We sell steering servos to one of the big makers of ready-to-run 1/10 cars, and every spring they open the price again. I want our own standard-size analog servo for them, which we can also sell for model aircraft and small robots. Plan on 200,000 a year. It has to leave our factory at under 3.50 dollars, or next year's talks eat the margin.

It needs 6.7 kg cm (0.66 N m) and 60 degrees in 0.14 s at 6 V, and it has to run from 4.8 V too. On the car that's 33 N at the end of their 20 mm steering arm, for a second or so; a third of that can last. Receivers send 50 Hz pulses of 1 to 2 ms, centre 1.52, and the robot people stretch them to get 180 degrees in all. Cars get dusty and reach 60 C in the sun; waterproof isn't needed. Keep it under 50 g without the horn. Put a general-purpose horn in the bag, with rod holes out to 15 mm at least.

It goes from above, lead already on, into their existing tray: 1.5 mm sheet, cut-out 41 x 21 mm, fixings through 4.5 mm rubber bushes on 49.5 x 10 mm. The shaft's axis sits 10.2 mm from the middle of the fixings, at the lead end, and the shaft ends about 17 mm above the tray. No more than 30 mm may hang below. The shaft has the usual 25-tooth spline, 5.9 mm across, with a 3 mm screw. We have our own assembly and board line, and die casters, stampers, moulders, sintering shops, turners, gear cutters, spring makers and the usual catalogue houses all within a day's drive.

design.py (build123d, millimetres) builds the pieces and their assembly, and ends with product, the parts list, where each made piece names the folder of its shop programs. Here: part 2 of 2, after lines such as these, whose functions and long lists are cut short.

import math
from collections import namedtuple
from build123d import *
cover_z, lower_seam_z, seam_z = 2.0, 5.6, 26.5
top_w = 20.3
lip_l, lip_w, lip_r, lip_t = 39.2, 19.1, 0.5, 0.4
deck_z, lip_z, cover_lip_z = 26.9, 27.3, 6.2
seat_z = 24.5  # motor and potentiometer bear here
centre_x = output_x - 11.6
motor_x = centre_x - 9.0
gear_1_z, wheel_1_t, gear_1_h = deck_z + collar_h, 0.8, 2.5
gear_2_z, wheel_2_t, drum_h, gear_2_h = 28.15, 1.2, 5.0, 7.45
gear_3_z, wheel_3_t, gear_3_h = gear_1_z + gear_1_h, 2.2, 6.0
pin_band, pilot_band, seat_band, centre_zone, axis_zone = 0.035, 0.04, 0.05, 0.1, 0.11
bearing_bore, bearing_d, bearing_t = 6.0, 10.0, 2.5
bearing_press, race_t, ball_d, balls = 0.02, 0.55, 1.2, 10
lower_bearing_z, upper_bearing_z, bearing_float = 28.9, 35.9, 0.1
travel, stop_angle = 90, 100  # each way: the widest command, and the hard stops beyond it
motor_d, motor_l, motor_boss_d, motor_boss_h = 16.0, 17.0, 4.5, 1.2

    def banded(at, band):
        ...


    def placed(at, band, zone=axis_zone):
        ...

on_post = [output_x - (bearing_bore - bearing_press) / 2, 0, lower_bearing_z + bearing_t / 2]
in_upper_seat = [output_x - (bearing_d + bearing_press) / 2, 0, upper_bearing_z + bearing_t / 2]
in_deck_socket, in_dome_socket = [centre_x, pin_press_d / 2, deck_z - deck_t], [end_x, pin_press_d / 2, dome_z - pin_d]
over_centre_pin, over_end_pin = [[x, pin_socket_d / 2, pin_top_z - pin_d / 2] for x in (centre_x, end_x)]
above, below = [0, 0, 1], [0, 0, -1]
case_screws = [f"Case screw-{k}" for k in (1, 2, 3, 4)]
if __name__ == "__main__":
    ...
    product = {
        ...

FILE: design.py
        # Teeth and pins are greased as they go in; the grease is not listed
        "order": [
            {"put": ["Middle case-1"]},
            {"put": ["Centre pin-1", "End pin-1"], "from": above, "travel": 14},
            {"group": "motor", "steps": [
                {"put": ["Motor stator-1", "Motor rotor-1"]},
                # A flat anvil presses the pinion on until it meets the shaft's end
                {"put": ["Motor pinion-1"], "from": above, "travel": 6}]},
            {"put": ["@motor"], "from": below, "travel": 28},
            {"put": ["Motor screw-1", "Motor screw-2"], "from": above, "travel": 14},
            {"put": ["Potentiometer-1", "Potentiometer shaft-1"], "from": below, "travel": 32},
            {"put": ["Potentiometer screw-1"], "from": below, "travel": 24},
            {"put": ["First gear-1"], "from": above, "travel": 12},
            {"put": ["Second gear-1"], "from": above, "travel": 12},
            {"group": "output shaft", "steps": [
                {"put": ["Output gear-1"]},
                {"put": ["Bearing inner ring-1", "Bearing outer ring-1"], "from": below, "travel": 6}]},
            # The nest backs the potentiometer through the open bottom while the gear is pushed onto its flats
            {"put": ["@output shaft"], "from": above, "travel": 12},
            {"put": ["Third gear-1"], "from": above, "travel": 16},
            {"put": ["Bearing inner ring-2", "Bearing outer ring-2"], "from": above, "travel": 12},
            {"put": ["Top case-1"], "from": above, "travel": 20},
            # The lead is threaded through the grommet and soldered to the board first; the next three steps are then one
            {"put": ["Control board-1"], "from": below, "travel": 12},
            {"put": ["Grommet-1"], "from": below, "travel": 8},
            {"put": ["Plug housing-1", "Plug contact-1", "Plug contact-2", "Plug contact-3"], "from": above, "travel": 8},
            # Before the cover goes on, the servo is fed 1520 us and the trimmer RV2 is turned until the output stands at 0
            {"put": ["Bottom cover-1"], "from": below, "travel": 8},
            {"put": case_screws, "from": below, "travel": 36},
            {"put": ["Label-1"], "from": above, "travel": 8},
            {"put": ["Horn-1", "Horn screw-1"], "from": above, "travel": 10},
        ],
        "beside": ["Horn-1", "Horn screw-1"],
        "show": [
            {"move": {"output": travel}, "seconds": 1.2},
            {"move": {"output": -travel}, "seconds": 2},
            {"move": {"output": 45}, "seconds": 1.2},
            {"move": {"output": -45}, "seconds": 1},
            {"move": {"output": 0}, "seconds": 0.6},
        ],
        "tolerances": {
            "Middle case": {"datums": [[centre_x, lip_w / 4, deck_z], in_deck_socket, on_post],
                            "features": [placed(in_deck_socket, pin_band, centre_zone), placed(in_dome_socket, pin_band),
                                         placed([motor_x, 0, seat_z + motor_boss_h / 2], pilot_band), placed(on_post, pilot_band)]},
            "Top case": {"datums": [[centre_x, (top_w + lip_w) / 4, seam_z], over_centre_pin, in_upper_seat],
                         "features": [placed(over_centre_pin, pin_band, centre_zone), placed(over_end_pin, pin_band),
                                      placed(in_upper_seat, seat_band)]},
            "First gear": {"features": [banded([0, 0, gear_1_h / 2], pin_band)]},
            "Second gear": {"features": [banded([0, 0, drum_h], pin_band)]},
            "Third gear": {"features": [banded([0, 0, gear_3_h / 2], pin_band)]},
            "Output gear": {"features": [banded([(bearing_bore + bearing_press) / 2, 0, upper_bearing_z + bearing_t / 2], pilot_band),
                                         banded([0, 0, lower_bearing_z + bearing_t / 2], seat_band)]},
        },
        "spec": {"grams": 46, "volts": 6, "loads": [{"joint": "output", "newton_metres": 0.66}]},
    }
